Our panel-building customers keep asking us for a 24 V supply to screw into their control cabinets, so I'd like an enclosed mains switching power supply of our own. It has to give 17 A continuously, with the voltage adjustable by 2 V either way and some sign that the output is live. It's one stock item for 115 V and 230 V countries: 90 to 132 V and 180 to 264 V, 47 to 63 Hz. It should ride through a 20 ms gap in 230 V mains, and come back by itself after a shorted output. Cabinet air gets to 40 °C. People work next to these cabinets, so keep it quiet when the load is light and the cabinet is cool.

Space is tight: 250 long, 140 wide and 40 mm high at most, and under 1.1 kg. It goes on four M4 screws through the mounting plate, on a 150 x 50 rectangle, entering up to 5 mm. Some customers use side brackets instead: two M4 a side, 160 apart and 12 above the base, entering up to 6 mm. Wiring is by ring or fork lugs for M4, up to 8 wide, and electricians lean on the screwdriver with 80 N. The cabinet guards the wiring end, but no finger may get in through the other faces. Between mains and output we need reinforced insulation with 6 mm of creepage. Finished cabinets travel by truck with the supply fitted.

We'd make about 100,000 a year. It's a mid-priced product, so cost counts, but not at the expense of returns. We're an electronics assembler with our own presswork and coil winding. One limit to design around: our board tester has a single DC source and can't feed anything across a transformer, and I still want the control circuit run and checked before it goes into a unit.

## Design

**What 40 mm of height does to a 400 W supply**

17 A at 24 V is 408 W. I design for 18.8 A, 450 W, to leave a margin. At about 88% efficiency that means 60 W of heat in a flat box.

Still air cannot carry it. The lid and walls offer about 0.05 m², and at 10 W/m²K that gives 60 / (0.05 x 10) = 120 K of rise. So there is a fan. A 40 mm fan in an end wall needs 40 mm of clear height, and the limit less floor and lid leaves under 38. A 60 x 60 x 15 fan therefore hangs under the lid and blows out through it. If two thirds of its free 0.6 m³/min gets through, the air warms by about 8 K.

The height also lays the large parts down. An ETD 39 core standing on end is 39.6 tall, and a 50 mm capacitor cannot stand at all. With the transformer's axis level and 13 above the board, its coil dips into a window in the board and its top stays 0.7 under the lid. The two 22 mm capacitors lie side by side next to the fan, 1.8 from its frame. The case comes out at 225 x 124 x 35.

**Two mains voltages, one bus**

One input range from 90 to 264 V would give a rectified bus of 127 to 373 V, or a boost stage ahead of it. A selector switch that turns the bridge into a doubler at 115 V keeps the bus's peaks between about 255 and 373 V for both markets. It costs a slide switch, set through a window in the right wall. Two 1000 uF, 200 V capacitors in series see 187 V each at 264 V mains, if balancing resistors keep them even.

For the power stage, a single-switch forward converter with equal reset turns puts twice the bus, about 750 V, on its transistor. Two transistors with clamp diodes see only the bus, so 500 V parts do. At 100 kHz with 30 primary turns and a duty of 0.28, the flux swing is 310 x 2.8 us / (30 x 122 mm²) = 0.24 T, below the 0.3 T I allow. At 373 V, the 0.48 duty of a sagging bus would give 0.49 T, so the controller must limit volt-seconds. The nine-turn secondary carries 9.9 A in 1.96 mm² of litz, 5.1 A/mm².

The tester settles where the controller goes. On the main board it would sit behind the transformer, out of the tester's reach. I put it with the soft start and overload timer on a 64 x 11.5 card, which can be run alone from one DC source. The card stands on a seven-pin right-angle header, 1.1 below the fan and 6 clear of a side screw that enters 6 mm.

**Getting heat into the wall**

The chassis is the heat spreader: floor and three walls in 1.52 aluminium 5052. Steel of that thickness would add about 370 g and take the estimated 0.9 kg past the limit. At 100,000 a year it comes from a progressive die, with bend radii of one thickness, corner reliefs, and threads tapped in drawn collars.

Four TO-247 devices stand against two pads pressed 1.5 into the walls. The pads set the clamp screws' heads back from the outside of the walls, and they hold the device leads away from earthed metal. Flat against the wall, the edges of the lead holes would be under 2.4 from the chassis; with the pads they are over 3.3. A moulded silicone cap 0.5 thick covers each device and runs 3.3 down past its body, which gives the live back its creepage to the wall.

One M3 screw per pair draws in a stamped steel bar. The bar's end tabs stand outside the devices, so it cannot spin while the screw is driven.

For quiet running, a thermostat on the wall beside the rectifiers starts the fan at 45 °C. A second one stops the converter at 95 °C, meant to cover a stalled fan but not yet tried. Screws of their own would add two holes and two operations, so a leaf spring under the rectifiers' bar presses both to the wall.

**Terminals that take a lean**

An 8 mm lug and a barrier set the pitch at 9.5, with bays 8.2 wide. Nine bays give live, neutral, earth, and three contacts for each output pole. One contact per pole would carry 18.8 A through a 4.1 mm² brass leg; three, wired alike, carry 6.3 A each. The block is 88.2 wide and leaves the left front corner for the green lamp and the trimmer.

The nearest board posts are 15 to 16 mm behind the terminal screws. I bend a tongue up from the floor, under the front of the board. If it takes the whole 80 N at a lever of 3.65, its 6.4 x 1.52 root sees 80 x 3.65 / 2.46 = 119 MPa, and 5052-H32 yields near 190.

**Keeping mains where it belongs**

In the transformer, taped margins of 3.2 at each end of the windings add up to 6.4 from primary to secondary. The primary and secondary leads are sleeved where they cross the margins, and the auxiliary winding is of triple-insulated wire. Under the board, solder tails end 1.6 above the floor, too near for mains, so a 0.4 die-cut polycarbonate sheet covers the floor. A 1 mm pad shields the capacitors from the mounting screw beneath them.

The lid is 0.76 galvanised steel, also from a progressive die. Its slots are 5 and 6 wide. Four legs stand on the collars of the side threads, which set its height, and four countersunk M3 screws hold it.

The former and terminal body are moulded, and the contacts, bars and spring stamped. Ferrite cores are pressed and fired. Fan, screws, posts, header, switch, thermostats, semiconductors and capacitors are bought.

**Order of assembly**

1. Wind the transformer and chokes, and press the contacts into their body.
2. Fill and test the card, then fill and solder the board with the card in it. Stake the heavy parts and cap the power devices.
3. Clinch seven posts into the floor and lay in the sheet.
4. Lower the board clear of the pads, slide it up to them, and screw it down.
5. Fit the spring and clamps from inside, and drive their screws from outside.
6. Screw the fan to the lid, plug it in, and close.

**Check against the brief**

- Size: met, 225 x 124 x 35.1 with the label, in 250 x 140 x 40.
- Mass: met on the estimate, 0.9 of 1.1 kg.
- 17 A, both mains ranges, 2 V of trim: designed for 18.8 A; to be tested. By calculation 26 V is missed at 90 V, 47 Hz mains: at 17 A the doubled bus dips to about 190 V, and 26 V out needs about 180 x 26 / 24 = 195 V, so larger capacitors are needed.
- Live sign: met, by the lamp.
- 20 ms gap at 230 V: by calculation met at 24 V, but missed at 26 V if the capacitors are 20% low. The bus can fall from 300 to about 180 V, so ½ x 500 uF x (300² - 180²) = 14 J, or 31 ms at 464 W drawn. Capacitors 20% low, which also start from a deeper ripple, still give about 23 ms. At 26 V, with 502 W drawn, these leave ½ x 400 uF x (292² - 195²) = 9.4 J, or 19 ms, so larger or closer-tolerance ones are needed.
- Short circuit: a timer stops the controller and retries; to be tested.
- 40 °C air: to be tested. The capacitors' own heating sets the unit's life.
- Quiet at light load: to be tested. In a cabinet near 40 °C the fan will run much of the time.
- Mountings: met, on 150 x 50 below and 160 apart, 12 up, at the sides. A floor screw entering 5 stays 3.2 from the nearest capacitor.
- Lugs: met, 8 in 8.2.
- 80 N push: to be tested. The tongue holds by the sum above, but the terminal body and the board under the outer terminals are not proven.
- Fingers: met on the other faces; a 12 mm test finger passes neither the selector's 14 x 8 window nor the floor's 11 mm notch. At the wiring end, the corner by the lamp is open about 26 x 17 and relies on the cabinet's guard.
- Creepage: met in the windings, 6.4. The board's tracks are laid out for 6 and must be checked on the artwork.
- Truck transport: to be tested.
- Control circuit run before fitting: met, on its own card.
- Price: not costed.

Two more weak spots stay open. Threads in thin sheet are short: 1.66 mm for the lid's M3 and 2.8 mm for the mounting M4. Both need a stripping test, and taller collars if they fail. And a unit set to 115 V and fed 230 V protects itself by shorting a varistor and blowing its fuse, so it then needs repair. Each of those is a return, so the final test ends with the selector set to 230 V, and every unit leaves that way. There 115 V mains gives a bus of only 163 V and does no harm; buyers in 115 V countries then have to switch it over. A unit switched to 115 V and later fed 230 V still blows its fuse. A mains-sensing circuit must replace the switch unless the client accepts those returns, which is not yet settled.

design.py (build123d, millimetres) builds the pieces and their assembly, and ends with product, the parts list, where each made piece names the folder of its shop programs. Its other words: bodies: what moves as one, the first standing still; joins: how the copies of a body hold; joints: a tree, each at 0 in the pose drawn; after: joints that move first; holds_by: the pair that keeps a setting, or hand, or load; flexible: thin and springy; stops: copies that meet at the end of a range; couples: gears, screws, belts and cables; order: each copy with the way it comes from, and how far; show: about six seconds of the product at work; comes_out: pulls right out; along: threaded on before the wire is fixed; part_of: the larger machine; in_place: wound, tied or threaded where it sits; yearly: how many are made in a year; spec: the ratings, loads, sizes and flows of such a product; harnesses: wires and cables with their ends, holds and runs, cut to length. Part 1 of 2:

FILE: design.py
"""Enclosed fan-cooled switching power supply: 115 / 230 V in, 24 V 18.8 A out."""
from math import cos, radians, sin, sqrt

from build123d import *


UP = (Align.CENTER, Align.CENTER, Align.MIN)
DOWN = (Align.CENTER, Align.CENTER, Align.MAX)
SIDES = (-1, 1)
DRAFT = 0.6
M3, M4 = 3, 4
M3_CLEAR, M3_SINK, M3_PITCH, M4_PITCH = 3.4, 5.6, 0.5, 0.7
# Screws: thread, length, head across and, for pan heads, high
LID_SCREW, CLAMP_SCREW, BOARD_SCREW, TERMINAL_SCREW = (M3, 5, M3_SINK), (M3, 12, M3_SINK), (M3, 6, 5.6, 2.4), (M4, 7, 7, 2.6)
LOCK_BORE, LOCK_D, LOCK_T = 3.2, 7, 0.5  # DIN 137 wave washer under each board screw

# Chassis; the origin is its front left lower corner
WIDTH, LENGTH, HEIGHT, WALL = 124, 225, 35, 1.52
CORNER_R, FRONT_CORNER_R, RELIEF, CORNER_GAP, COLLAR_H = 0.8, 2, 5, 0.3, 1.3
NOTCH_X, NOTCH_W, NOTCH_DEPTH = 90.5, 11, 11
SIDE_MOUNT_YS, SIDE_MOUNT_Z = (27, 187), 12
WALL_SLOT, WALL_SLOT_OFFSET, WALL_SLOT_Z = (2.6, 6.6, 0.4), 6.5, 15.6
FLOOR_MOUNTS = [(WIDTH / 2 + s * 25, y) for s in SIDES for y in (33.5, 183.5)]  # M4 on 150 x 50
REAR_VENT, REAR_VENT_XS = (18, 3), range(78, 115, 6)
SELECTOR_WINDOW = (14, 8, 1)  # in the right wall
BOSS, BOSS_H, BOSS_Z, LEFT_BOSS_Y = (38, 18, 1.5), 1.5, 17.5, 77
REAR_BOSS_X = 46

# Lid
LID_T, LID_R, LID_FRONT, LID_REAR = 0.76, 0.76, 15.6, LENGTH - WALL - CORNER_GAP
LID_PLAY, LID_RELIEF, LID_RELIEF_L, LID_CORNER_R, LID_COLLAR_H = 0.15, 2.4, 4, 0.4, 0.9
LID_W = WIDTH - 2 * (WALL + LID_PLAY)
APRON_H, SKIRT_H, EAR_W, EAR_H = 11.5, 5, 9, 12  # skirts and ears
LID_LEG_W, LID_LEG_H = 6, HEIGHT - SIDE_MOUNT_Z - (M4 + WALL) / 2  # the lid stands on the side mounts' collars
LID_SCREW_YS, LID_SCREW_Z = (39, 201), 27.7
VENT = (35.5, 5)
VENTS = [(35.5, 39.7), (35.5, 69.7), (35.5, 79.7), (35.5, 89.7), (94, 79.7)]
FAN_X, FAN_Y = 36.7, 176.5
GRILLE_RINGS, GRILLE_SLOT, GRILLE_WEB, GRILLE_R = ((26.5, 0), (18.5, 30)), 6, 2, 2.3  # radius, first web's angle
HUB_HOLE_D, HUB_HOLES = 3.5, [(FAN_X + a * 4.5, FAN_Y + b * 4.5) for a in SIDES for b in SIDES]
SPARE_HOLE_D, SPARE_HOLES = 3, [(FAN_X + s * 27, 114.7) for s in SIDES]
LABEL, LABEL_T, LABEL_Y = (117.6, 14.8, 0.5), 0.1, 24.6

# Fan, 60 x 60 x 15 with holes on a 50 square
FAN, FAN_H, FAN_HOLES, FAN_BORE, FAN_HUB = 60, 15, 50, 58, 26
FAN_SCREW_CLEAR, FAN_SCREW_SINK = 5.2, 6.3
FAN_SCREW = (5, 12, FAN_SCREW_SINK)
FAN_SCREWS = [(FAN_X + s * FAN_HOLES / 2, FAN_Y - s * FAN_HOLES / 2) for s in SIDES]
FAN_TOP, STRUT_ANGLE, FAN_LEAD_DROP = HEIGHT - LID_T, -20, 1.5

# Board and the insulating sheet under it
BOARD_Z, BOARD_T, BOARD_FRONT, BOARD_INSET = 4.5, 1.6, 0.3, 3.8
BOARD_TOP = BOARD_Z + BOARD_T
BOARD_NOSE, BOARD_NOSE_INSET = 20, 2  # narrower further back, to pass the bosses
TAIL = BOARD_T + 1.4  # length of leads below the board's top
POSTS = [(91, 24), (44, 23), (10, 23), (77, 96), (21.5, 135), (9, 215), (115, 215)]  # the first is the earth
POST_D, POST_HOLE = 4.2, 3.2
REST_W, REST_Y, REST_ANGLE = 6.4, 9, 85  # tongue bent up in the floor's notch, against the screwdriver's push
REST_LEG = (BOARD_Z - WALL * (2 - cos(radians(REST_ANGLE)))) / sin(radians(REST_ANGLE))
MOUNT_CLEAR = 6  # room for the tips of the host's screws
TOOLING_D, TOOLING_HOLES = 2, [(119.5, 4)]
SHEET_T, SHEET_INSET = 0.4, 3.1

# Control card, upright on a right-angle pin header of 2.54 pitch
CARD_L, CARD_H, CARD_T, CARD_LIFT = 64, 11.5, 1, 0.5
CARD_X, CARD_FRONT = 12, 137  # its back stays 6 from the tip of a host's screw
HEADER_WAYS, HEADER_PITCH, HEADER_PIN, HEADER_HOLE, HEADER_RISE = 7, 2.54, 0.64, 1, 4
HEADER_PINS = [(CARD_L / 2 + (i - HEADER_WAYS // 2) * HEADER_PITCH, HEADER_RISE) for i in range(HEADER_WAYS)]

# Power devices in TO-247, their insulating caps and clamps
DEVICE, DEVICE_RISE, DEVICE_SPREAD = (15.9, 21, 5), 3.4, 23
LEAD_PITCH, LEAD_OFFSET, LEAD_W, LEAD_T, SHOULDER_W, SHOULDER_L = 5.45, 2.7, 1.2, 0.6, 2.2, 4.1
CAP_T, CAP_SQUEEZE, CAP_GRIP, CAP_SKIRT = 0.5, 0.05, 0.1, 3.3  # the skirt gives the creepage from the live back to the wall
CLAMP_L, CLAMP_W, CLAMP_H, CLAMP_T = 28, 14, 6.5, 1.52  # its screw, at 0.35 N m, puts 210 N on each device
CLAMP_TAB_W, CLAMP_TAB_H, CLAMP_TAB_R, CLAMP_PLAY = CLAMP_W - 4 * CLAMP_T, 6, CLAMP_T / 2, 0.1
CLAMP_SPAN = DEVICE_SPREAD + DEVICE[0] + 2 * (CAP_T + CLAMP_PLAY + CLAMP_T)
DEVICE_SEAT = WALL + BOSS_H + CAP_T - CAP_SQUEEZE
CLAMP_SEAT = DEVICE_SEAT + DEVICE[2] + CAP_T - CAP_SQUEEZE

# Thermostats in TO-220, on heat paste against the wall on each side of the rectifiers
THERMOSTAT, THERMOSTAT_TAB, THERMOSTAT_SPREAD, THERMOSTAT_Z = (10, 10, 4.5), (10, 16, 1.3), 55, 11
THERMOSTAT_PINS = [(s * 2.54, 0, DEVICE_SEAT + LEAD_OFFSET - WALL) for s in SIDES]

# Leaf spring under the rectifiers' clamp bar; each arm presses a thermostat to the wall with 5 N
SPRING_T, SPRING_R, SPRING_FLAT, SPRING_TOE, SPRING_ANGLE, SPRING_FREE = 0.3, 1.5, 46, 2, 30, 5
SPRING_WINDOW, SPRING_WINDOW_SPREAD = (3, CLAMP_TAB_W + 0.4, 0.4), CLAMP_SPAN - CLAMP_T - CLAMP_TAB_R
SPRING_MID_R, SPRING_DROP = SPRING_R + SPRING_T / 2, CLAMP_SEAT - WALL - THERMOSTAT[2]
SPRING_ARM = (SPRING_DROP - 2 * SPRING_MID_R * (1 - cos(radians(SPRING_ANGLE)))) / sin(radians(SPRING_ANGLE))

# Barrier terminal block, 9.5 pitch, M4; from the right: live, neutral, earth, three minus, three plus
BLOCK_X, BLOCK_Y, WAYS, PITCH = 72, 0.8, 9, 9.5
BLOCK_W, BLOCK_D, BLOCK_H, BLOCK_NOSE_R = 88.2, 17.5, 13.8, 3
DECK_H, DECK_T, BARRIER, BLOCK_WALL = 6.5, 1.6, 1.3, 1.6
COVER_SEAT, VENT_NOTCH = (0.7, 7.5, 1.5), (2, 0.6)
BAYS = [(WAYS // 2 - i) * PITCH for i in range(WAYS)]
SCREW_Y, TERMINAL_TURNS = 7.3, 9
CONTACT_T, CONTACT_W, CONTACT_FRONT, CONTACT_BACK, CONTACT_COLLAR_H = 1.21, 7.8, 6.25, 4.2, 1.3
LEG_W, LEG_Y, LEG_GRIP, CONTACT_R = 3.4, 6.7, 0.04, 0.6
BARB, BARB_L, BARB_DROPS = 0.15, 1.2, (2.4, 3.6)
TANG_DROP, TANG_SEAT = 5.6, 3.4  # the barbed tang that holds the contact's front down
DECK_WINDOW, LEG_SLEEVE = (6.4, 8.4, 0.8), (5.4, 10, 0.8)
WASHER, WASHER_T, WASHER_RIB, WASHER_HOLE = (7.6, 7.6, 0.8), 1, 0.2, 3.6
TERMINAL_NECK = (3.4, 1.1)  # the thread is rolled with the washer on, and keeps it on this neck

# Transformer on an ETD 39 core; its own x is the axis, with the primary at +x
CORE_W, CORE_HALF, CORE_LEG, CORE_WINDOW, CORE_WINDOW_HALF = 39.1, 19.8, 12.5, 30.1, 14.6
FORMER_BORE, FORMER_TUBE, FORMER_FLANGE, FORMER_L, FLANGE_T, FORMER_TAPER = 13, 15.7, 28.9, 28.2, 1.4, 0.14
AXIS_H, FOOT_W, RAIL_W, RAIL_H, RAIL_END, RIB_L, RIB_H = 13, 26, 31, 3.1, 29.6, 6, 6.7
PIN_D, PIN_GRIP, PIN_POINT, PIN_ROW, WRAP_H, WRAP_RISE = 1.2, 0.005, 0.2, 26, 3.4, 0.4
PRIMARY_Y, AUXILIARY_Y, SECONDARY_Y, PIN_PAIR = 3.2, 8.6, 9.5, 5  # each secondary bundle has pins of its own
LEAD_GATES = ((PRIMARY_Y, 2.5, 2.6), (SECONDARY_Y - 0.2, 3.9, 3.3))  # from the middle, wide, high
MARGIN, TAPE_W = 3.2, FORMER_L - 2 * FLANGE_T  # taped margins: 6.4 of creepage from primary to secondary
WINDING_W, AUXILIARY_W = TAPE_W - 2 * MARGIN, 1.5
PRIMARY_WIRE, AUXILIARY_WIRE, SECONDARY_WIRE = 1.2, 0.45, 1.6  # over their covers
BASE_R, PRIMARY_R, AUXILIARY_R, BARRIER_R, SECONDARY_R, WRAPPER_R = 7.9, 10.3, 10.8, 11, 14.2, 14.4
# Leads: across, from the middle, and from the axis
PRIMARY_LEAD = (PRIMARY_WIRE, PRIMARY_Y, (BASE_R + PRIMARY_R) / 2)
AUXILIARY_LEAD = (AUXILIARY_WIRE, AUXILIARY_Y - PIN_D / 2, (PRIMARY_R + AUXILIARY_R) / 2)
SECONDARY_LEAD = (2.2, SECONDARY_Y, (BARRIER_R + SECONDARY_R) / 2)
SLEEVE_L, SLEEVE_WALL = 14, 0.4
BOARD_WINDOW = (FORMER_L + 1.4, 15, 1)

# Output choke on a powder ring, mains choke on a square ferrite frame
RING_D, RING_BORE, RING_H, CHOKE_EDGE_R = 33, 20, 11, 0.8
OUTPUT_BUILD, OUTPUT_LEAD, OUTPUT_LEAD_ANGLES = 3, 1.5, (-36, -24, 24, 36)  # two wires in hand, each in holes of its own
CHOKE_BASE_D, CHOKE_BASE_T = 34, 1
FRAME, FRAME_LEG, FRAME_H = 24, 4.5, 6
MAINS_BUILD, MAINS_COIL_L, MAINS_LEAD = 3.2, 13, 1.5

# Bought parts on the board
CAN_D, CAN_L, CAN_PITCH, CAN_STANDOFF, CAN_SPREAD = 22, 50, 10, 3, 23
CAN_PAD, CAN_PAD_T = (36, 20, 1), 1  # shields the cans from the host's screw below them
CAN_AXIS_H = CAN_PAD_T + CAN_D / 2
STAKING, STAKING_Y = (9, 13, 17), 45
SELECTOR, SELECTOR_TRAVEL, SELECTOR_PITCH = (12, 22, 14), 5, 6
TRIMMER_PINS, TRIMMER_BASE_H = [(-2.5, -2), (0, 3), (2.5, -2)], 4.5
LAMP_PINS, LAMP_RISE = [(-1.27, 0), (1.27, 0)], 5

# Places. A wall's frame lies on its outer face, with z inward and y up.
LEFT = Plane((0, 0, 0), x_dir=(0, 1, 0), z_dir=(1, 0, 0)).location
RIGHT = Plane((WIDTH, 0, 0), x_dir=(0, -1, 0), z_dir=(-1, 0, 0)).location
REAR = Plane((0, LENGTH, 0), x_dir=(1, 0, 0), z_dir=(0, -1, 0)).location
BOSSES = LEFT * Pos(LEFT_BOSS_Y, BOSS_Z), REAR * Pos(REAR_BOSS_X, BOSS_Z)
RECTIFIERS, MOSFETS = ([boss * Pos(s * DEVICE_SPREAD / 2, DEVICE_RISE, DEVICE_SEAT) for s in SIDES] for boss in BOSSES)
OVERHEAT_AT, FAN_SWITCH_AT = (LEFT * Pos(LEFT_BOSS_Y + s * THERMOSTAT_SPREAD / 2, THERMOSTAT_Z, WALL) for s in SIDES)
SPRING_AT = BOSSES[0] * Pos(0, 0, CLAMP_SEAT)
CLAMPS = SPRING_AT * Pos(0, 0, SPRING_T), BOSSES[1] * Pos(0, 0, CLAMP_SEAT)
CARD_AT = LEFT * Pos(CARD_FRONT, BOARD_TOP, CARD_X)
HEADER_AT = CARD_AT * Pos(0, 0, CARD_T)
BLOCK = Pos(BLOCK_X, BLOCK_Y, BOARD_TOP)
TERMINALS = [BLOCK * Pos(x, SCREW_Y, DECK_H) for x in BAYS]
TRANSFORMER = Pos(46, 119, BOARD_TOP + AXIS_H) * Rot(0, 0, 90)
PRIMARY_PINS, AUXILIARY_PINS = ([(PIN_ROW, -s * y, -AXIS_H) for s in SIDES] for y in (PRIMARY_Y, AUXILIARY_Y))
SECONDARY_PINS = [(-PIN_ROW, -s * SECONDARY_Y + k * PIN_PAIR / 2, -AXIS_H) for s in SIDES for k in SIDES]
FORMER_PINS = PRIMARY_PINS + AUXILIARY_PINS + SECONDARY_PINS
CORE = TRANSFORMER * Pos(FORMER_L / 2 - CORE_WINDOW_HALF, 0)  # bonded to the primary's flange
OUTPUT_CHOKE = Pos(42, 70, BOARD_TOP + CHOKE_BASE_T) * Rot(0, 0, 225)
MAINS_CHOKE = Pos(103, 86, BOARD_TOP)
MAINS_WINDINGS = [MAINS_CHOKE * Rot(0, 0, angle) for angle in (0, 180)]
CAN_PAIR = Pos(91, 155, BOARD_TOP)
CANS = [CAN_PAIR * Pos(s * CAN_SPREAD / 2, 0) for s in SIDES]
SELECTOR_Y, SELECTOR_Z = 136, BOARD_TOP + SELECTOR[2] / 2
SELECTOR_AT = Pos(112, SELECTOR_Y, BOARD_TOP)
TRIMMER_AT, LAMP_AT = Pos(17.3, 5, BOARD_TOP), Pos(9.5, 5.5, BOARD_TOP)
FAN_AT = Pos(FAN_X, FAN_Y, FAN_TOP)
FLIP = Rot(180, 0, 0)


def on_side_walls(ys, z):
    return [wall * Pos(s * y, z) for wall, s in ((LEFT, 1), (RIGHT, -1)) for y in ys]


def in_plan(place, points):
    return [tuple((place * Pos(point)).position)[:2] for point in points]


def lead_places(lead):
    """Where a winding's two leads lie across the transformer's axis."""
    _, y, radius = lead
    return [(s * y, -sqrt(radius ** 2 - y ** 2)) for s in SIDES]


OUTPUT_ENDS = [Vector((RING_D + OUTPUT_BUILD) / 2, 0).rotate(Axis.Z, angle) for angle in OUTPUT_LEAD_ANGLES]
MAINS_ENDS = [((FRAME - FRAME_LEG) / 2, s * (MAINS_COIL_L / 2 - 1)) for s in SIDES]
DEVICE_PINS = [(i * LEAD_PITCH, 0, LEAD_OFFSET) for i in (-1, 0, 1)]
CAN_PINS = [(-s * CAN_PITCH / 2, 0) for s in SIDES]
SELECTOR_PINS = [(0, i * SELECTOR_PITCH) for i in (-1, 0, 1)]
LEG_SLOT, LEGS = (LEG_W + 1.2, CONTACT_T + 0.4), in_plan(BLOCK, [(x, SCREW_Y + LEG_Y) for x in BAYS])
# Board holes of the parts that are pieces of their own: drill, and the places in the order of the pins
LEAD_HOLES = {
    "T1": (1.5, in_plan(TRANSFORMER, FORMER_PINS)),
    "L1": (1.8, in_plan(MAINS_WINDINGS[0], MAINS_ENDS)),
    "L2": (1.8, in_plan(MAINS_WINDINGS[1], MAINS_ENDS)),
    "L3": (1.8, in_plan(OUTPUT_CHOKE, OUTPUT_ENDS)),
    "Q1": (1.6, in_plan(MOSFETS[1], DEVICE_PINS)),
    "Q2": (1.6, in_plan(MOSFETS[0], DEVICE_PINS)),
    "D5": (1.6, in_plan(RECTIFIERS[1], DEVICE_PINS)),
    "D6": (1.6, in_plan(RECTIFIERS[0], DEVICE_PINS)),
    "C4": (1.3, in_plan(CANS[1], CAN_PINS)),
    "C5": (1.3, in_plan(CANS[0], CAN_PINS)),
    "SW1": (1.8, in_plan(SELECTOR_AT, SELECTOR_PINS)),
    "SW2": (1.1, in_plan(FAN_SWITCH_AT, THERMOSTAT_PINS)),
    "SW3": (1.1, in_plan(OVERHEAT_AT, THERMOSTAT_PINS)),
    "RV1": (1.0, in_plan(TRIMMER_AT, TRIMMER_PINS)),
    "D7": (0.8, in_plan(LAMP_AT, LAMP_PINS)),
    "J3": (HEADER_HOLE, in_plan(HEADER_AT * Pos(0, 0, HEADER_PITCH / 2), HEADER_PINS)),
}


# ---- Features that several pieces share

def channel(width, height, thickness, radius=None):
    """Section of a U, bent with an inner radius of one thickness unless another is given."""
    radius = radius or thickness
    with BuildSketch() as section:
        with Locations((0, height)):
            RectangleRounded(width, 2 * height, radius + thickness)
            RectangleRounded(width - 2 * thickness, 2 * (height - thickness), radius, mode=Mode.SUBTRACT)
            Rectangle(width, height, align=(Align.CENTER, Align.MIN), mode=Mode.SUBTRACT)
    return section.sketch


def cut_corners(part, thickness):
    """The edges across a sheet's thickness at the corners of its outline."""
    def is_corner(edge):
        a, b = (face.normal_at(edge.center()) for face in part.faces() if edge in face.edges())
        return a.dot(b) < 0.9
    return part.edges().filter_by(GeomType.LINE).filter_by(lambda e: abs(e.length - thickness) < 0.001).filter_by(is_corner)


def tapped_collar(thread, thickness, height):
    Cylinder((thread + thickness) / 2, thickness + height, align=UP)
    Cylinder(thread / 2, thickness + height, align=UP, mode=Mode.SUBTRACT)


def countersink(hole, sink, thickness):
    Cylinder(hole / 2, thickness, align=UP, mode=Mode.SUBTRACT)
    Cone(sink / 2, hole / 2, (sink - hole) / 2, align=UP, mode=Mode.SUBTRACT)


def bent_lead(d, *points):
    with BuildPart() as lead:
        with BuildLine() as path:
            FilletPolyline(*points, radius=max(d, 1))
        with BuildSketch(Plane(points[0], z_dir=Vector(points[1]) - Vector(points[0]))):
            Circle(d / 2)
        sweep(path=path.wire())
    return lead.part


def cross_recess(span, depth):
    with BuildPart() as recess:
        for plane in (Plane.XZ, Plane.YZ):
            with BuildSketch(plane):
                Polygon((-span / 2, 0), (-span / 6, -depth), (span / 6, -depth), (span / 2, 0), align=None)
            extrude(amount=span / 8, both=True)
    return recess.part


# ---- Case

def make_chassis():
    with BuildPart() as chassis:
        with BuildSketch(REAR * Pos(WIDTH / 2, 0)):  # floor and side walls
            add(channel(WIDTH, HEIGHT, WALL))
        extrude(amount=LENGTH)
        with Locations(REAR * Pos(WIDTH / 2, 0)):
            Box(WIDTH - 4 * WALL, 2 * WALL, RELIEF, align=UP, mode=Mode.SUBTRACT)
        with BuildSketch(LEFT * Pos(LENGTH - RELIEF, 0, RELIEF)):  # rear bend, between two reliefs
            add(channel(2 * RELIEF, RELIEF, WALL))
            split(bisect_by=Plane.YZ)
        extrude(amount=WIDTH - 2 * RELIEF)
        with Locations(REAR * Pos(WIDTH / 2, (HEIGHT + RELIEF) / 2)):
            Box(WIDTH - 2 * (WALL + CORNER_GAP), HEIGHT - RELIEF, WALL, align=UP)
        with Locations((NOTCH_X, 0)):
            Box(NOTCH_W, 2 * NOTCH_DEPTH, WALL, align=UP, mode=Mode.SUBTRACT)
        with BuildSketch(Plane.YZ.offset(NOTCH_X)):  # rest for the board
            with BuildLine():
                root = Line((NOTCH_DEPTH, WALL / 2), (REST_Y, WALL / 2))
                arc = JernArc(root @ 1, root % 1, 1.5 * WALL, -REST_ANGLE)
                PolarLine(arc @ 1, REST_LEG, direction=arc % 1)
            trace(line_width=WALL)
        extrude(amount=REST_W / 2, both=True)
        fillet(chassis.edges().group_by(Axis.Z)[-1].group_by(Axis.Y)[0], FRONT_CORNER_R)
        fillet(cut_corners(chassis.part, WALL), CORNER_R)
        for level, mode in ((WALL, Mode.ADD), (0, Mode.SUBTRACT)):  # bosses for the power devices
            with BuildSketch(*[boss * Pos(0, 0, level) for boss in BOSSES]):
                RectangleRounded(BOSS[0] + 2 * BOSS_H, BOSS[1] + 2 * BOSS_H, BOSS[2] + BOSS_H)
            extrude(amount=BOSS_H, taper=45, mode=mode)
        with BuildSketch(*on_side_walls(SIDE_MOUNT_YS, WALL_SLOT_Z)):
            with GridLocations(2 * WALL_SLOT_OFFSET, 0, 2, 1):
                RectangleRounded(*WALL_SLOT)
        with BuildSketch(RIGHT * Pos(-SELECTOR_Y, SELECTOR_Z)):
            RectangleRounded(*SELECTOR_WINDOW)
        with BuildSketch(*[REAR * Pos(x, BOSS_Z) for x in REAR_VENT_XS]):
            SlotOverall(*REAR_VENT, rotation=90)
        with BuildSketch(), Locations(POSTS):
            Circle(POST_D / 2)
        extrude(amount=WALL, mode=Mode.SUBTRACT)
        with Locations(*FLOOR_MOUNTS, *on_side_walls(SIDE_MOUNT_YS, SIDE_MOUNT_Z)):  # M4 for the host's screws
            tapped_collar(M4, WALL, COLLAR_H)
        with Locations(*on_side_walls(LID_SCREW_YS, LID_SCREW_Z), *[boss * Pos(0, 0, BOSS_H) for boss in BOSSES]):
            countersink(M3_CLEAR, M3_SINK, WALL)
    return chassis.part


def grille():
    """Two rings of six curved slots, about the fan's axis."""
    with BuildSketch() as slots:
        for radius, first_web in GRILLE_RINGS:
            with BuildSketch():
                Circle(radius + GRILLE_SLOT / 2)
                Circle(radius - GRILLE_SLOT / 2, mode=Mode.SUBTRACT)
                with PolarLocations(radius, 6, first_web):
                    Rectangle(2 * GRILLE_SLOT, GRILLE_WEB, mode=Mode.SUBTRACT)
        corners = [v for edge in slots.edges().filter_by(GeomType.LINE) for v in edge.vertices()]
        fillet(corners, GRILLE_R)
    return slots.sketch


def make_lid():
    hanging = (Align.CENTER, Align.MIN, Align.MAX)
    length = LID_REAR - LID_FRONT
    with BuildPart() as lid:
        with Locations((WIDTH / 2, LID_FRONT, HEIGHT)):
            Box(LID_W, length, SKIRT_H, align=hanging)
            fillet(lid.edges().group_by(Axis.Z)[-1].sort_by(Axis.Y)[:-1], LID_R + LID_T)
        with Locations((WIDTH / 2, LID_FRONT, HEIGHT - SKIRT_H)):  # apron
            Box(LID_W - 2 * (LID_T + CORNER_GAP), LID_T, APRON_H - SKIRT_H, align=hanging)
        for ys, width, drop in ((LID_SCREW_YS, EAR_W, EAR_H), (SIDE_MOUNT_YS, LID_LEG_W, LID_LEG_H)):  # ears and legs
            with Locations([(WIDTH / 2, y, HEIGHT - SKIRT_H) for y in ys]):
                Box(LID_W, width, drop - SKIRT_H, align=DOWN)
        with BuildPart(mode=Mode.SUBTRACT) as room:
            with Locations((WIDTH / 2, LID_FRONT + LID_T, FAN_TOP)):
                Box(LID_W - 2 * LID_T, length, LID_LEG_H, align=hanging)
            fillet(room.edges().group_by(Axis.Z)[-1].sort_by(Axis.Y)[:-1], LID_R)
        with Locations((WIDTH / 2, LID_FRONT + length / 2, HEIGHT)), GridLocations(LID_W, length, 2, 2):
            Box(2 * LID_RELIEF, 2 * LID_RELIEF_L, LID_RELIEF, align=DOWN, mode=Mode.SUBTRACT)
            Box(2 * (LID_T + CORNER_GAP), 2 * LID_RELIEF_L, SKIRT_H, align=DOWN, mode=Mode.SUBTRACT)
        fillet(cut_corners(lid.part, LID_T), LID_CORNER_R)
        with BuildSketch(Plane.XY.offset(FAN_TOP)):
            add(Pos(FAN_X, FAN_Y) * grille())
            with Locations(VENTS):
                SlotOverall(*VENT)
            with Locations(HUB_HOLES):
                Circle(HUB_HOLE_D / 2)
            with Locations(SPARE_HOLES):
                Circle(SPARE_HOLE_D / 2)
        extrude(amount=LID_T, mode=Mode.SUBTRACT)
        with Locations([Pos(x, y, HEIGHT) * FLIP for x, y in FAN_SCREWS]):
            countersink(FAN_SCREW_CLEAR, FAN_SCREW_SINK, LID_T)
        with Locations([place * Pos(0, 0, WALL + LID_PLAY) for place in on_side_walls(LID_SCREW_YS, LID_SCREW_Z)]):
            tapped_collar(M3, LID_T, LID_COLLAR_H)
    return lid.part


def make_label():
    with BuildPart() as label:
        with BuildSketch():
            RectangleRounded(*LABEL)
        extrude(amount=LABEL_T)
    return label.part


def make_insulating_sheet():
    with BuildPart() as sheet:
        with BuildSketch() as outline:
            with Locations((SHEET_INSET, 0)):
                Rectangle(WIDTH - 2 * SHEET_INSET, LENGTH - SHEET_INSET, align=Align.MIN)
            with Locations((NOTCH_X, 0)):
                Rectangle(NOTCH_W, 2 * NOTCH_DEPTH, mode=Mode.SUBTRACT)
            fillet(outline.vertices(), CORNER_R)
            with Locations(POSTS):
                Circle(POST_D / 2 + 0.1, mode=Mode.SUBTRACT)
            with Locations(FLOOR_MOUNTS):
                Circle(MOUNT_CLEAR / 2, mode=Mode.SUBTRACT)
        extrude(amount=SHEET_T)
    return sheet.part


def make_board():
    with BuildPart() as board:
        with BuildSketch() as outline:
            with Locations((WIDTH / 2, BOARD_FRONT)):
                Rectangle(WIDTH - 2 * BOARD_INSET, LENGTH - BOARD_INSET - BOARD_FRONT, align=(Align.CENTER, Align.MIN))
                Rectangle(WIDTH - 2 * BOARD_NOSE_INSET, BOARD_NOSE, align=(Align.CENTER, Align.MIN))
            fillet(outline.vertices(), CORNER_R)
            with Locations(in_plan(TRANSFORMER, [(0, 0)])):  # the transformer's coil dips through
                RectangleRounded(*BOARD_WINDOW, rotation=90, mode=Mode.SUBTRACT)
            with Locations(LEGS):
                SlotOverall(*LEG_SLOT, mode=Mode.SUBTRACT)
            for drill, places in [(POST_HOLE, POSTS), (MOUNT_CLEAR, FLOOR_MOUNTS), (TOOLING_D, TOOLING_HOLES), *LEAD_HOLES.values()]:
                with Locations(places):
                    Circle(drill / 2, mode=Mode.SUBTRACT)
        extrude(amount=BOARD_T)
    return board.part


def make_control_card():
    with BuildPart() as card:
        with BuildSketch():
            with Locations((0, CARD_LIFT)):
                RectangleRounded(CARD_L, CARD_H, CORNER_R, align=Align.MIN)
            with Locations(HEADER_PINS):
                Circle(HEADER_HOLE / 2, mode=Mode.SUBTRACT)
        extrude(amount=CARD_T)
    return card.part


def make_device_cap():
    """Stretched over a TO-247, it leaves only the leads bare."""
    with BuildPart() as cap:
        with BuildSketch(Plane.XZ.offset(-DEVICE[1] / 2)), Locations((0, DEVICE[2] / 2)):
            RectangleRounded(DEVICE[0] + 2 * CAP_T, DEVICE[2] + 2 * CAP_T, CAP_T)
        top = extrude(amount=-CAP_T)
        extrude(top.faces().sort_by(Axis.Y)[0], amount=DEVICE[1] + CAP_SKIRT)
        with Locations((0, -CAP_SKIRT / 2)):
            Box(DEVICE[0] - CAP_GRIP, DEVICE[1] + CAP_SKIRT, DEVICE[2], align=UP, mode=Mode.SUBTRACT)
    return cap.part


def make_clamp_bar():
    with BuildPart() as bar:
        with BuildSketch(Plane.YZ):
            add(channel(CLAMP_W, CLAMP_H, CLAMP_T))
        extrude(amount=CLAMP_L / 2, both=True)
        with BuildSketch(Plane.XZ), Locations((0, CLAMP_T)):  # a tab outside each device keeps the bar from turning
            add(channel(CLAMP_SPAN, CLAMP_TAB_H, CLAMP_T, CLAMP_TAB_R), rotation=180)
        extrude(amount=CLAMP_TAB_W / 2, both=True)
        fillet(cut_corners(bar.part, CLAMP_T).filter_by(Axis.Z, reverse=True), CORNER_R)
        tapped_collar(M3, CLAMP_T, COLLAR_H)
    return bar.part


def make_thermostat_spring():
    """The clamp bar's tabs pass through its windows and keep it in line."""
    with BuildPart() as spring:
        with BuildSketch(Plane.XZ):
            with BuildLine():
                flat = Line((0, SPRING_T / 2), (SPRING_FLAT / 2, SPRING_T / 2))
                knee = JernArc(flat @ 1, flat % 1, SPRING_MID_R, -SPRING_ANGLE)
                arm = PolarLine(knee @ 1, SPRING_ARM, direction=knee % 1)
                foot = JernArc(arm @ 1, arm % 1, SPRING_MID_R, 2 * SPRING_ANGLE)
                PolarLine(foot @ 1, SPRING_TOE, direction=foot % 1)
            trace(line_width=SPRING_T)
        extrude(amount=CLAMP_W / 2, both=True)
        mirror(about=Plane.YZ)
        fillet(cut_corners(spring.part, SPRING_T), CORNER_R)
        with BuildSketch():
            Circle(M3_CLEAR / 2)
            with GridLocations(SPRING_WINDOW_SPREAD, 0, 2, 1):
                RectangleRounded(*SPRING_WINDOW)
        extrude(amount=SPRING_T, mode=Mode.SUBTRACT)
    return spring.part


# ---- Terminal block

def make_terminal_body():
    with BuildPart() as body:
        with BuildSketch():
            Rectangle(BLOCK_W, BLOCK_D, align=(Align.CENTER, Align.MIN))
        extrude(amount=BLOCK_H, taper=DRAFT)
        fillet(body.edges().group_by(Axis.Z)[-1].sort_by(Axis.Y)[0], BLOCK_NOSE_R)
        with Locations([(s * BLOCK_W / 2, BLOCK_D, BLOCK_H) for s in SIDES]):  # seats for a clip-on cover
            Box(2 * COVER_SEAT[0], 2 * COVER_SEAT[1], COVER_SEAT[2], align=DOWN, mode=Mode.SUBTRACT)
        with BuildSketch(Plane.XY.offset(DECK_H)), Locations([(x, BLOCK_D - BLOCK_WALL) for x in BAYS]):  # bays
            RectangleRounded(PITCH - BARRIER, BLOCK_D, 0.4, align=(Align.CENTER, Align.MAX))
        extrude(amount=BLOCK_H, taper=-DRAFT, mode=Mode.SUBTRACT)
        with BuildSketch(), Locations([(x, BLOCK_D - BLOCK_WALL) for x in BAYS]):  # a pocket for each screw's tip
            RectangleRounded(PITCH - BARRIER, BLOCK_D - BLOCK_WALL - TANG_SEAT, 0.8, align=(Align.CENTER, Align.MAX))
            with Locations((0, BLOCK_WALL)):
                RectangleRounded(*LEG_SLEEVE, mode=Mode.SUBTRACT)
        extrude(amount=DECK_H - DECK_T, taper=DRAFT, mode=Mode.SUBTRACT)
        with BuildSketch(), Locations([(x, SCREW_Y) for x in BAYS]):  # the contact lies on a ledge, and slots grip its leg and tang
            RectangleRounded(*DECK_WINDOW)
            with Locations((0, LEG_Y)):
                Rectangle(LEG_W - LEG_GRIP, CONTACT_T)
            with Locations((0, -CONTACT_FRONT)):
                Rectangle(CONTACT_W - LEG_GRIP, TANG_SEAT, align=(Align.CENTER, Align.MIN))
        extrude(amount=DECK_H, mode=Mode.SUBTRACT)
        with Locations([(x, SCREW_Y + LEG_Y - CONTACT_T, DECK_H) for x in BAYS]):  # room for the contact's bend
            Box(LEG_W + 0.4, 3.5 * CONTACT_T, DECK_T, align=DOWN, mode=Mode.SUBTRACT)
        with Locations([(x, 0) for x in BAYS]):  # flux vents
            Box(VENT_NOTCH[0], 3 * BLOCK_WALL, VENT_NOTCH[1], align=UP, mode=Mode.SUBTRACT)
    return body.part


def make_terminal_contact():
    back = LEG_Y + CONTACT_T / 2
    corner = (Align.CENTER, Align.MAX, Align.MAX)
    legs = ((Rot(), LEG_W, back, DECK_H + TAIL), (Rot(0, 0, 180), CONTACT_W, CONTACT_FRONT, TANG_DROP))
    with BuildPart() as contact:
        for turn, width, reach, drop in legs:  # the soldered leg behind, the tang in front
            with BuildPart(mode=Mode.PRIVATE) as leg:
                with Locations((0, reach, CONTACT_T)):
                    Box(width, reach, drop + CONTACT_T, align=corner)
                fillet(leg.edges().group_by(Axis.Z)[-1].sort_by(Axis.Y)[-1], 2 * CONTACT_T)
                with BuildPart(mode=Mode.SUBTRACT) as inside:
                    with Locations((0, reach - CONTACT_T)):
                        Box(width, reach, drop, align=corner)
                    fillet(inside.edges().group_by(Axis.Z)[-1].sort_by(Axis.Y)[-1], CONTACT_T)
            add(turn * leg.part)
        Box(CONTACT_W, CONTACT_BACK, CONTACT_T, align=(Align.CENTER, Align.MIN, Align.MIN))
        fillet(cut_corners(contact.part, CONTACT_T), CONTACT_R)
        for turn, width, reach, _ in legs:  # two barbs on each edge
            with BuildSketch(turn * Plane.XZ.offset(-reach).location), Locations([(0, -drop) for drop in BARB_DROPS]):
                Polygon((-width / 2 - BARB, 0), (-width / 2, -BARB_L), (width / 2, -BARB_L), (width / 2 + BARB, 0), align=None)
            extrude(amount=CONTACT_T)
        with Locations(Pos(0, 0, CONTACT_T) * FLIP):
            tapped_collar(M4, CONTACT_T, CONTACT_COLLAR_H)
    return contact.part


# ---- Transformer and chokes

def make_core_half(grinding_stock=0):
    """ETD 39; the mating face is z = 0."""
    with BuildPart() as core:
        with BuildSketch(Plane.XY.offset(-CORE_HALF)):
            Rectangle(CORE_LEG, CORE_W)
        extrude(amount=CORE_HALF - CORE_WINDOW_HALF)
        with BuildSketch(Plane.XY.offset(-CORE_WINDOW_HALF)):
            Rectangle(CORE_LEG, CORE_W)
            Circle(CORE_WINDOW / 2, mode=Mode.SUBTRACT)
            Circle(CORE_LEG / 2 - 0.02)
        extrude(amount=CORE_WINDOW_HALF + grinding_stock)
    return core.part


def make_coil_former():
    """ETD 39, lying, with a pin rail at each end."""
    half, rim = FORMER_L / 2, FORMER_FLANGE / 2
    with BuildPart() as former:
        with BuildSketch(Plane.XZ):  # the flange thins away from the parting
            Polygon((half - FLANGE_T, 0), (half - FLANGE_T + FORMER_TAPER, -rim), (half, -rim), (half, rim),
                    (half - FLANGE_T + FORMER_TAPER, rim), align=None)
        extrude(amount=FORMER_FLANGE, both=True)
        with BuildSketch(Plane.YZ):
            Circle(rim)
            Rectangle(FOOT_W, AXIS_H, align=(Align.CENTER, Align.MAX))
            for y, width, height in LEAD_GATES:
                with Locations([(s * y, RAIL_H - AXIS_H) for s in SIDES]):
                    Rectangle(width, height, align=(Align.CENTER, Align.MIN), mode=Mode.SUBTRACT)
        extrude(amount=half, mode=Mode.INTERSECT)
        with BuildSketch(Plane.YZ):
            Circle(FORMER_TUBE / 2)
        extrude(amount=half)
        with BuildSketch(Plane.YZ.offset(half)), Locations((0, RIB_H - AXIS_H)):  # ribs between the leads carry the rail and the core
            Rectangle(FOOT_W, RIB_H - RAIL_H / 2, align=(Align.CENTER, Align.MAX))
            for y, width, _ in LEAD_GATES:
                with GridLocations(2 * y, 0, 2, 1):
                    Rectangle(width, 2 * RIB_H, mode=Mode.SUBTRACT)
        extrude(amount=RIB_L, taper=DRAFT)
        with BuildSketch(Plane.XZ), Locations((0, -AXIS_H)):  # pin rail
            Polygon((half, 0), (RAIL_END, 0), (RAIL_END, RAIL_H - FORMER_TAPER), (half, RAIL_H), align=None)
        extrude(amount=RAIL_W / 2, both=True)
        with Locations(Plane.YZ):
            Cone(FORMER_BORE / 2, FORMER_BORE / 2 + 2 * FORMER_TAPER, FORMER_L, align=UP, mode=Mode.SUBTRACT)
        mirror(about=Plane.YZ)
        with Locations(FORMER_PINS):
            Cylinder((PIN_D - PIN_GRIP) / 2, RAIL_H, align=UP, mode=Mode.SUBTRACT)
    return former.part


def make_former_pin():
    """Knurled where it sits in the rail."""
    with BuildPart() as pin:
        with Locations((0, 0, -TAIL)):
            Cylinder(PIN_D / 2, TAIL + RAIL_H + WRAP_H, align=UP)
        chamfer(pin.edges().sort_by(Axis.Z)[0], PIN_POINT)
    return pin.part


def layer(inner, outer, width):
    with BuildPart() as tube:
        with BuildSketch(Plane.YZ):
            Circle(outer)
            Circle(inner, mode=Mode.SUBTRACT)
        extrude(amount=width / 2, both=True)
    return tube.part


def coil(inner, outer, width, wire, lead, pins):
    """A winding on the former. Its two leads pass under the core and are wrapped round their pins."""
    with BuildPart() as winding:
        add(layer(inner, outer, width))
        with BuildSketch(Plane.YZ), Locations(lead_places(lead)):
            Circle(lead[0] / 2)
        extrude(amount=pins[0][0])
        with Locations(pins), Locations((0, 0, RAIL_H + WRAP_RISE)):
            Cylinder(PIN_D / 2 + wire, WRAP_H - WRAP_RISE, align=UP)
            Cylinder(PIN_D / 2 + 0.02, WRAP_H, align=UP, mode=Mode.SUBTRACT)
    return winding.part


def margins(inner, floor, outer, way, *leads):
    """A full-width wrap with a margin built up at each end; those on the leads' side are gapped for them."""
    with BuildPart() as tape:
        add(layer(inner, outer, TAPE_W))
        add(layer(floor, outer, WINDING_W), mode=Mode.SUBTRACT)
        with BuildSketch(Plane.YZ):
            for lead in leads:
                for place in map(Vector, lead_places(lead)):
                    SlotCenterPoint(2 * place, place, lead[0] + 2 * SLEEVE_WALL)
        extrude(amount=way * TAPE_W, mode=Mode.SUBTRACT)
    return tape.part


def make_margin_tape():
    return margins(FORMER_TUBE / 2, BASE_R, AUXILIARY_R, 1, PRIMARY_LEAD, AUXILIARY_LEAD)


def make_primary_winding():
    return coil(BASE_R, PRIMARY_R, WINDING_W, PRIMARY_WIRE, PRIMARY_LEAD, PRIMARY_PINS)


def make_auxiliary_winding():
    return coil(PRIMARY_R, AUXILIARY_R, AUXILIARY_W, AUXILIARY_WIRE, AUXILIARY_LEAD, AUXILIARY_PINS)


def make_barrier_tape():
    return margins(AUXILIARY_R, BARRIER_R, SECONDARY_R, -1, SECONDARY_LEAD)


def make_secondary_winding():
    return coil(BARRIER_R, SECONDARY_R, WINDING_W, SECONDARY_WIRE, SECONDARY_LEAD, SECONDARY_PINS)


def make_outer_tape():
    return layer(SECONDARY_R, WRAPPER_R, TAPE_W)


def ring(grown=0):
    with BuildPart() as body:
        with BuildSketch(Plane.XZ), Locations(((RING_D + RING_BORE) / 4, OUTPUT_BUILD + RING_H / 2)):
            RectangleRounded((RING_D - RING_BORE) / 2 + 2 * grown, RING_H + 2 * grown, CHOKE_EDGE_R + grown)
        revolve()
    return body.part


def make_output_choke_core():
    return ring()


def make_output_choke_winding():
    with BuildPart() as winding:
        add(ring(OUTPUT_BUILD))
        with Locations((RING_D / 2, 0, OUTPUT_BUILD + RING_H - 1)):  # gap between the first and the last turn
            Box(3 * OUTPUT_BUILD, 3, 2 * OUTPUT_BUILD, align=UP, mode=Mode.SUBTRACT)
        add(ring(), mode=Mode.SUBTRACT)
        with BuildSketch(Plane.XY.offset(-TAIL - CHOKE_BASE_T)), Locations(OUTPUT_ENDS):
            Circle(OUTPUT_LEAD / 2)
        extrude(amount=TAIL + 2 * OUTPUT_BUILD)
    return winding.part


def make_choke_base():
    with BuildPart() as base:
        Cylinder(CHOKE_BASE_D / 2, CHOKE_BASE_T, align=UP)
    return base.part


def make_mains_choke_core():
    with BuildPart() as core:
        with BuildSketch(Plane.XY.offset(MAINS_BUILD)):
            RectangleRounded(FRAME, FRAME, 2)
            RectangleRounded(FRAME - 2 * FRAME_LEG, FRAME - 2 * FRAME_LEG, CHOKE_EDGE_R, mode=Mode.SUBTRACT)
        extrude(amount=FRAME_H)
        fillet(core.edges().filter_by(Plane.XY), CHOKE_EDGE_R)
    return core.part


def make_mains_choke_winding():
    with BuildPart() as winding:
        with BuildSketch(Plane.XZ), Locations(((FRAME - FRAME_LEG) / 2, MAINS_BUILD + FRAME_H / 2)):
            RectangleRounded(FRAME_LEG + 2 * MAINS_BUILD, FRAME_H + 2 * MAINS_BUILD, CHOKE_EDGE_R + MAINS_BUILD)
            RectangleRounded(FRAME_LEG, FRAME_H, CHOKE_EDGE_R, mode=Mode.SUBTRACT)
        extrude(amount=MAINS_COIL_L / 2, both=True)
        with BuildSketch(Plane.XY.offset(-TAIL)), Locations(MAINS_ENDS):
            Circle(MAINS_LEAD / 2)
        extrude(amount=TAIL)
    return winding.part


def make_capacitor_pad():
    with BuildPart() as pad:
        with BuildSketch():
            RectangleRounded(*CAN_PAD)
        extrude(amount=CAN_PAD_T)
    return pad.part


def make_staking_compound():
    """Run in between the bulk capacitors, it holds them on the board."""
    with BuildPart() as bead:
        Box(*STAKING, align=UP)
        with Locations([(s * CAN_SPREAD / 2, 0, CAN_AXIS_H) for s in SIDES]):
            Cylinder(CAN_D / 2, CAN_L, rotation=(90, 0, 0), mode=Mode.SUBTRACT)
    return bead.part


# ---- Bought parts

def make_fan_frame():
    with BuildPart() as frame:
        with BuildSketch():
            RectangleRounded(FAN, FAN, 4)
            Circle(FAN_BORE / 2, mode=Mode.SUBTRACT)
            with GridLocations(FAN_HOLES, FAN_HOLES, 2, 2):
                Circle(4.3 / 2, mode=Mode.SUBTRACT)
        extrude(amount=-FAN_H)
        with BuildSketch(Plane.XY.offset(-LABEL_T)):  # motor plate on four struts
            Circle(FAN_HUB / 2)
            for angle in (STRUT_ANGLE, STRUT_ANGLE + 90):
                Rectangle(FAN_BORE + 1, 3, rotation=angle)
        extrude(amount=-3.5)
        with Locations(Rot(0, 0, STRUT_ANGLE) * Pos(FAN_HUB / 2, 0)):  # the lead lies along one strut
            Box(FAN / 2, 3.2, 2.7, align=(Align.MIN, Align.CENTER, Align.MAX), mode=Mode.SUBTRACT)
        with Locations((0, 0, -2)):  # stator and bearing tube
            Cylinder(10, 9, align=DOWN)
            Cylinder(1.53, 9, align=DOWN, mode=Mode.SUBTRACT)
    return frame.part


def make_fan_sticker():
    with BuildPart() as sticker:
        Cylinder(FAN_HUB / 2 - 1, LABEL_T, align=DOWN)
    return sticker.part


def make_fan_impeller():
    with BuildPart() as impeller:
        with BuildSketch(*[Rot(0, 0, i * 360 / 7) * Pos(0, 0, -10.3) * Plane.YZ.location for i in range(7)]):
            Rectangle(14, 0.9, rotation=30)
        extrude(amount=FAN_BORE / 2)
        Cylinder(FAN_BORE / 2 - 1, FAN_H, align=DOWN, mode=Mode.INTERSECT)
        with Locations((0, 0, -6)):
            Cylinder(FAN_HUB / 2, 8.5, align=DOWN)
            Cylinder(10.5, 5.3, align=DOWN, mode=Mode.SUBTRACT)
            Cylinder(1.5, 5.3, align=DOWN)
    return impeller.part


def make_power_device():
    """TO-247, lying on its back with the leads toward -y."""
    with BuildPart() as device:
        Box(*DEVICE, align=UP)
        with Locations((0, DEVICE[1] / 2 - 6.2)):
            Cylinder(1.8, DEVICE[2], align=UP, mode=Mode.SUBTRACT)
        with Locations(DEVICE_PINS):
            for width, length in ((SHOULDER_W, DEVICE[1] / 2 + SHOULDER_L), (LEAD_W, BOSS_Z + DEVICE_RISE - BOARD_TOP + TAIL)):
                Box(width, length, LEAD_T, align=(Align.CENTER, Align.MAX, Align.CENTER))
    return device.part


def make_thermostat():
    """TO-220, lying on its tab with the leads cranked toward -y."""
    with BuildPart() as thermostat:
        for sizes in (THERMOSTAT, THERMOSTAT_TAB):
            Box(*sizes, align=(Align.CENTER, Align.MIN, Align.MIN))
        for x, _, z in THERMOSTAT_PINS:
            add(bent_lead(0.8, (x, 1, LEAD_OFFSET), (x, -1.5, LEAD_OFFSET), (x, -3.5, z), (x, BOARD_TOP - TAIL - THERMOSTAT_Z, z)))
    return thermostat.part


def make_card_header():
    """It lies on the card's face, with the posts toward -y."""
    with BuildPart() as header:
        with Locations((CARD_L / 2, 0)):
            Box(HEADER_WAYS * HEADER_PITCH, HEADER_PITCH, HEADER_PITCH, align=(Align.CENTER, Align.MIN, Align.MIN))
        for x, y in HEADER_PINS:
            add(bent_lead(HEADER_PIN, (x, y, -TAIL), (x, y, HEADER_PITCH / 2), (x, -TAIL, HEADER_PITCH / 2)))
    return header.part


def make_sleeve(lead):
    with BuildPart() as sleeve:
        with Locations(Plane.YZ.offset(WINDING_W / 2)):
            Cylinder(lead[0] / 2 + SLEEVE_WALL, SLEEVE_L, align=UP)
            Cylinder(lead[0] / 2, SLEEVE_L, align=UP, mode=Mode.SUBTRACT)
    return sleeve.part


def make_bulk_capacitor():
    with BuildPart() as can:
        with Locations((0, CAN_STANDOFF + CAN_L / 2, CAN_AXIS_H)):
            Cylinder(CAN_D / 2, CAN_L, rotation=(90, 0, 0))
        fillet(can.edges().filter_by(GeomType.CIRCLE), 1)
        for x, y in CAN_PINS:
            add(bent_lead(1, (x, CAN_STANDOFF + 1, CAN_AXIS_H), (x, y, CAN_AXIS_H), (x, y, -TAIL)))
    return can.part


def make_selector_body():
    with BuildPart() as body:
        Box(*SELECTOR, align=UP)
        with Locations((SELECTOR[0] / 2, 0, SELECTOR[2] / 2)):
            Box(6, 7 + SELECTOR_TRAVEL, 6.2, mode=Mode.SUBTRACT)
        with Locations(SELECTOR_PINS):
            Cylinder(0.75, TAIL, align=DOWN)
    return body.part


def make_selector_slider():
    with BuildPart() as slider:
        with Locations((SELECTOR[0] / 2, SELECTOR_TRAVEL / 2, SELECTOR[2] / 2)):
            Box(6, 7, 6)
            with Locations((3, 0)):
                Box(2, 1.2, 6, mode=Mode.SUBTRACT)
    return slider.part


def make_trimmer_base():
    with BuildPart() as base:
        with Locations((0, 0, TRIMMER_BASE_H)):
            Cylinder(3.9, 1.6, align=DOWN)
            Cylinder(1.03, 1.6, align=DOWN, mode=Mode.SUBTRACT)
            with Locations(TRIMMER_PINS):
                Cylinder(0.4, TRIMMER_BASE_H + TAIL, align=DOWN)
    return base.part


def make_trimmer_rotor():
    with BuildPart() as rotor:
        Cylinder(3.6, 3.6, align=UP)
        fillet(rotor.edges().sort_by(Axis.Z)[-1], 0.5)
        add(Pos(0, 0, 3.6) * cross_recess(3.6, 1.6), mode=Mode.SUBTRACT)
        Cylinder(1, 1.6, align=DOWN)
    return rotor.part


def make_lamp():
    with BuildPart() as lamp:
        with Locations((0, 0, LAMP_RISE)):
            Cylinder(1.5, 5.2, align=UP)
            fillet(lamp.edges().sort_by(Axis.Z)[-1], 1.4)
            Cylinder(1.9, 1, align=UP)
            with Locations(LAMP_PINS):
                Cylinder(0.28, LAMP_RISE + TAIL, align=DOWN)
    return lamp.part


def make_post():
    with BuildPart() as post:
        Cylinder(POST_D / 2, BOARD_Z, align=UP)
        Hole(M3 / 2)
    return post.part


def make_lock_washer():
    with BuildPart() as washer:
        Cylinder(LOCK_D / 2, LOCK_T, align=UP)
        Hole(LOCK_BORE / 2)
    return washer.part


def make_countersunk_screw(d, length, head):
    with BuildPart() as screw:
        Cylinder(d / 2, length, align=DOWN)
        chamfer(screw.edges().sort_by(Axis.Z)[0], d / 10)
        Cone(d / 2, head / 2, (head - d) / 2, align=DOWN)
        add(cross_recess(0.55 * head, 1.7), mode=Mode.SUBTRACT)
    return screw.part


def make_pan_screw(d, length, head, head_h):
    with BuildPart() as screw:
        Cylinder(head / 2, head_h, align=UP)
        fillet(screw.edges().sort_by(Axis.Z)[-1], head_h / 2)
        Cylinder(d / 2, length, align=DOWN)
        chamfer(screw.edges().sort_by(Axis.Z)[0], d / 10)
        add(Pos(0, 0, head_h) * cross_recess(0.55 * head, 1.9), mode=Mode.SUBTRACT)
    return screw.part

def make_terminal_screw():
    with BuildPart() as screw:
        add(make_pan_screw(*TERMINAL_SCREW))
        Cylinder(M4, TERMINAL_NECK[1], align=DOWN, mode=Mode.SUBTRACT)
        Cylinder(TERMINAL_NECK[0] / 2, TERMINAL_NECK[1], align=DOWN)
    return screw.part


def make_terminal_washer():
    with BuildPart() as washer:
        with BuildSketch(Plane.XY.offset(WASHER_RIB)):
            RectangleRounded(*WASHER)
            Circle(WASHER_HOLE / 2, mode=Mode.SUBTRACT)
        extrude(amount=WASHER_T - WASHER_RIB)
        with Locations([(0, s * y) for s in SIDES for y in (2.4, 3.3)]):  # ribs bite on the wire
            Box(WASHER[0] - 2 * WASHER[2], 2 * WASHER_RIB, WASHER_RIB, align=UP)
    return washer.part


if __name__ == "__main__":
    post, cap, bar, device = make_post(), make_device_cap(), make_clamp_bar(), make_power_device()
    contact, washer, can = make_terminal_contact(), make_terminal_washer(), make_bulk_capacitor()
    core_half, pin, mains_winding = make_core_half(), make_former_pin(), make_mains_choke_winding()
    lock_washer, board_screw, terminal_screw = make_lock_washer(), make_pan_screw(*BOARD_SCREW), make_terminal_screw()
    thermostat, primary_sleeve, secondary_sleeve = make_thermostat(), make_sleeve(PRIMARY_LEAD), make_sleeve(SECONDARY_LEAD)
    lid_screw, clamp_screw, fan_screw = (make_countersunk_screw(*sizes) for sizes in (LID_SCREW, CLAMP_SCREW, FAN_SCREW))
    assembly = Compound(children=[
        Location() * make_chassis(),  # Chassis-1
        Location() * make_lid(),  # Lid-1
        Pos(WIDTH / 2, LABEL_Y, HEIGHT) * make_label(),  # Label-1
        *[place * FLIP * lid_screw for place in on_side_walls(LID_SCREW_YS, LID_SCREW_Z)],  # Lid screw
        FAN_AT * make_fan_frame(),  # Fan frame-1
        FAN_AT * make_fan_sticker(),  # Fan sticker-1
        FAN_AT * make_fan_impeller(),  # Fan impeller-1
        *[Pos(x, y, HEIGHT) * fan_screw for x, y in FAN_SCREWS],  # Fan screw
        *[Pos(x, y) * post for x, y in POSTS],  # Post
        Pos(0, 0, WALL) * make_insulating_sheet(),  # Insulating sheet-1
        Pos(0, 0, BOARD_Z) * make_board(),  # Board-1
        CARD_AT * make_control_card(),  # Control card-1
        HEADER_AT * make_card_header(),  # Card header-1
        *[Pos(x, y, BOARD_TOP) * lock_washer for x, y in POSTS],  # Lock washer
        *[Pos(x, y, BOARD_TOP + LOCK_T) * board_screw for x, y in POSTS],  # Board screw
        *[place * cap for place in RECTIFIERS + MOSFETS],  # Device cap
        *[place * device for place in RECTIFIERS],  # Rectifier
        *[place * device for place in MOSFETS],  # MOSFET
        *[place * bar for place in CLAMPS],  # Clamp bar
        *[boss * Pos(0, 0, BOSS_H) * FLIP * clamp_screw for boss in BOSSES],  # Clamp screw
        FAN_SWITCH_AT * thermostat,  # Fan thermostat-1
        OVERHEAT_AT * thermostat,  # Overheat thermostat-1
        SPRING_AT * make_thermostat_spring(),  # Thermostat spring-1
        BLOCK * make_terminal_body(),  # Terminal body-1
        *[place * contact for place in TERMINALS],  # Terminal contact
        *[place * Pos(0, 0, CONTACT_T) * washer for place in TERMINALS],  # Terminal washer
        *[place * Pos(0, 0, CONTACT_T + WASHER_T) * terminal_screw for place in TERMINALS],  # Terminal screw
        TRANSFORMER * make_coil_former(),  # Coil former-1
        *[TRANSFORMER * Pos(place) * pin for place in FORMER_PINS],  # Former pin
        TRANSFORMER * make_margin_tape(),  # Margin tape-1
        TRANSFORMER * make_primary_winding(),  # Primary winding-1
        TRANSFORMER * make_auxiliary_winding(),  # Auxiliary winding-1
        TRANSFORMER * make_barrier_tape(),  # Barrier tape-1
        TRANSFORMER * make_secondary_winding(),  # Secondary winding-1
        TRANSFORMER * make_outer_tape(),  # Outer tape-1
        *[TRANSFORMER * Pos(0, y, z) * primary_sleeve for y, z in lead_places(PRIMARY_LEAD)],  # Primary sleeve
        *[TRANSFORMER * Pos(0, y, z) * Rot(0, 0, 180) * secondary_sleeve for y, z in lead_places(SECONDARY_LEAD)],  # Secondary sleeve
        *[CORE * Rot(0, s * 90, 0) * core_half for s in SIDES],  # Core half
        OUTPUT_CHOKE * make_output_choke_core(),  # Output choke core-1
        OUTPUT_CHOKE * make_output_choke_winding(),  # Output choke winding-1
        OUTPUT_CHOKE * Pos(0, 0, -CHOKE_BASE_T) * make_choke_base(),  # Choke base-1
        MAINS_CHOKE * make_mains_choke_core(),  # Mains choke core-1
        *[place * mains_winding for place in MAINS_WINDINGS],  # Mains choke winding
        *[place * can for place in CANS],  # Bulk capacitor
        CAN_PAIR * Pos(0, CAN_STANDOFF + CAN_L / 2) * make_capacitor_pad(),  # Capacitor pad-1
        CAN_PAIR * Pos(0, STAKING_Y) * make_staking_compound(),  # Staking compound-1
        SELECTOR_AT * make_selector_body(),  # Selector body-1
        SELECTOR_AT * make_selector_slider(),  # Selector slider-1
        TRIMMER_AT * make_trimmer_base(),  # Trimmer base-1
        TRIMMER_AT * Pos(0, 0, TRIMMER_BASE_H) * make_trimmer_rotor(),  # Trimmer rotor-1
        LAMP_AT * make_lamp(),  # LED-1
    ])


def made(name, material, finish):
    return {name: {"folder": name.lower().replace(" ", "_"), "material": material, "finish": finish}}
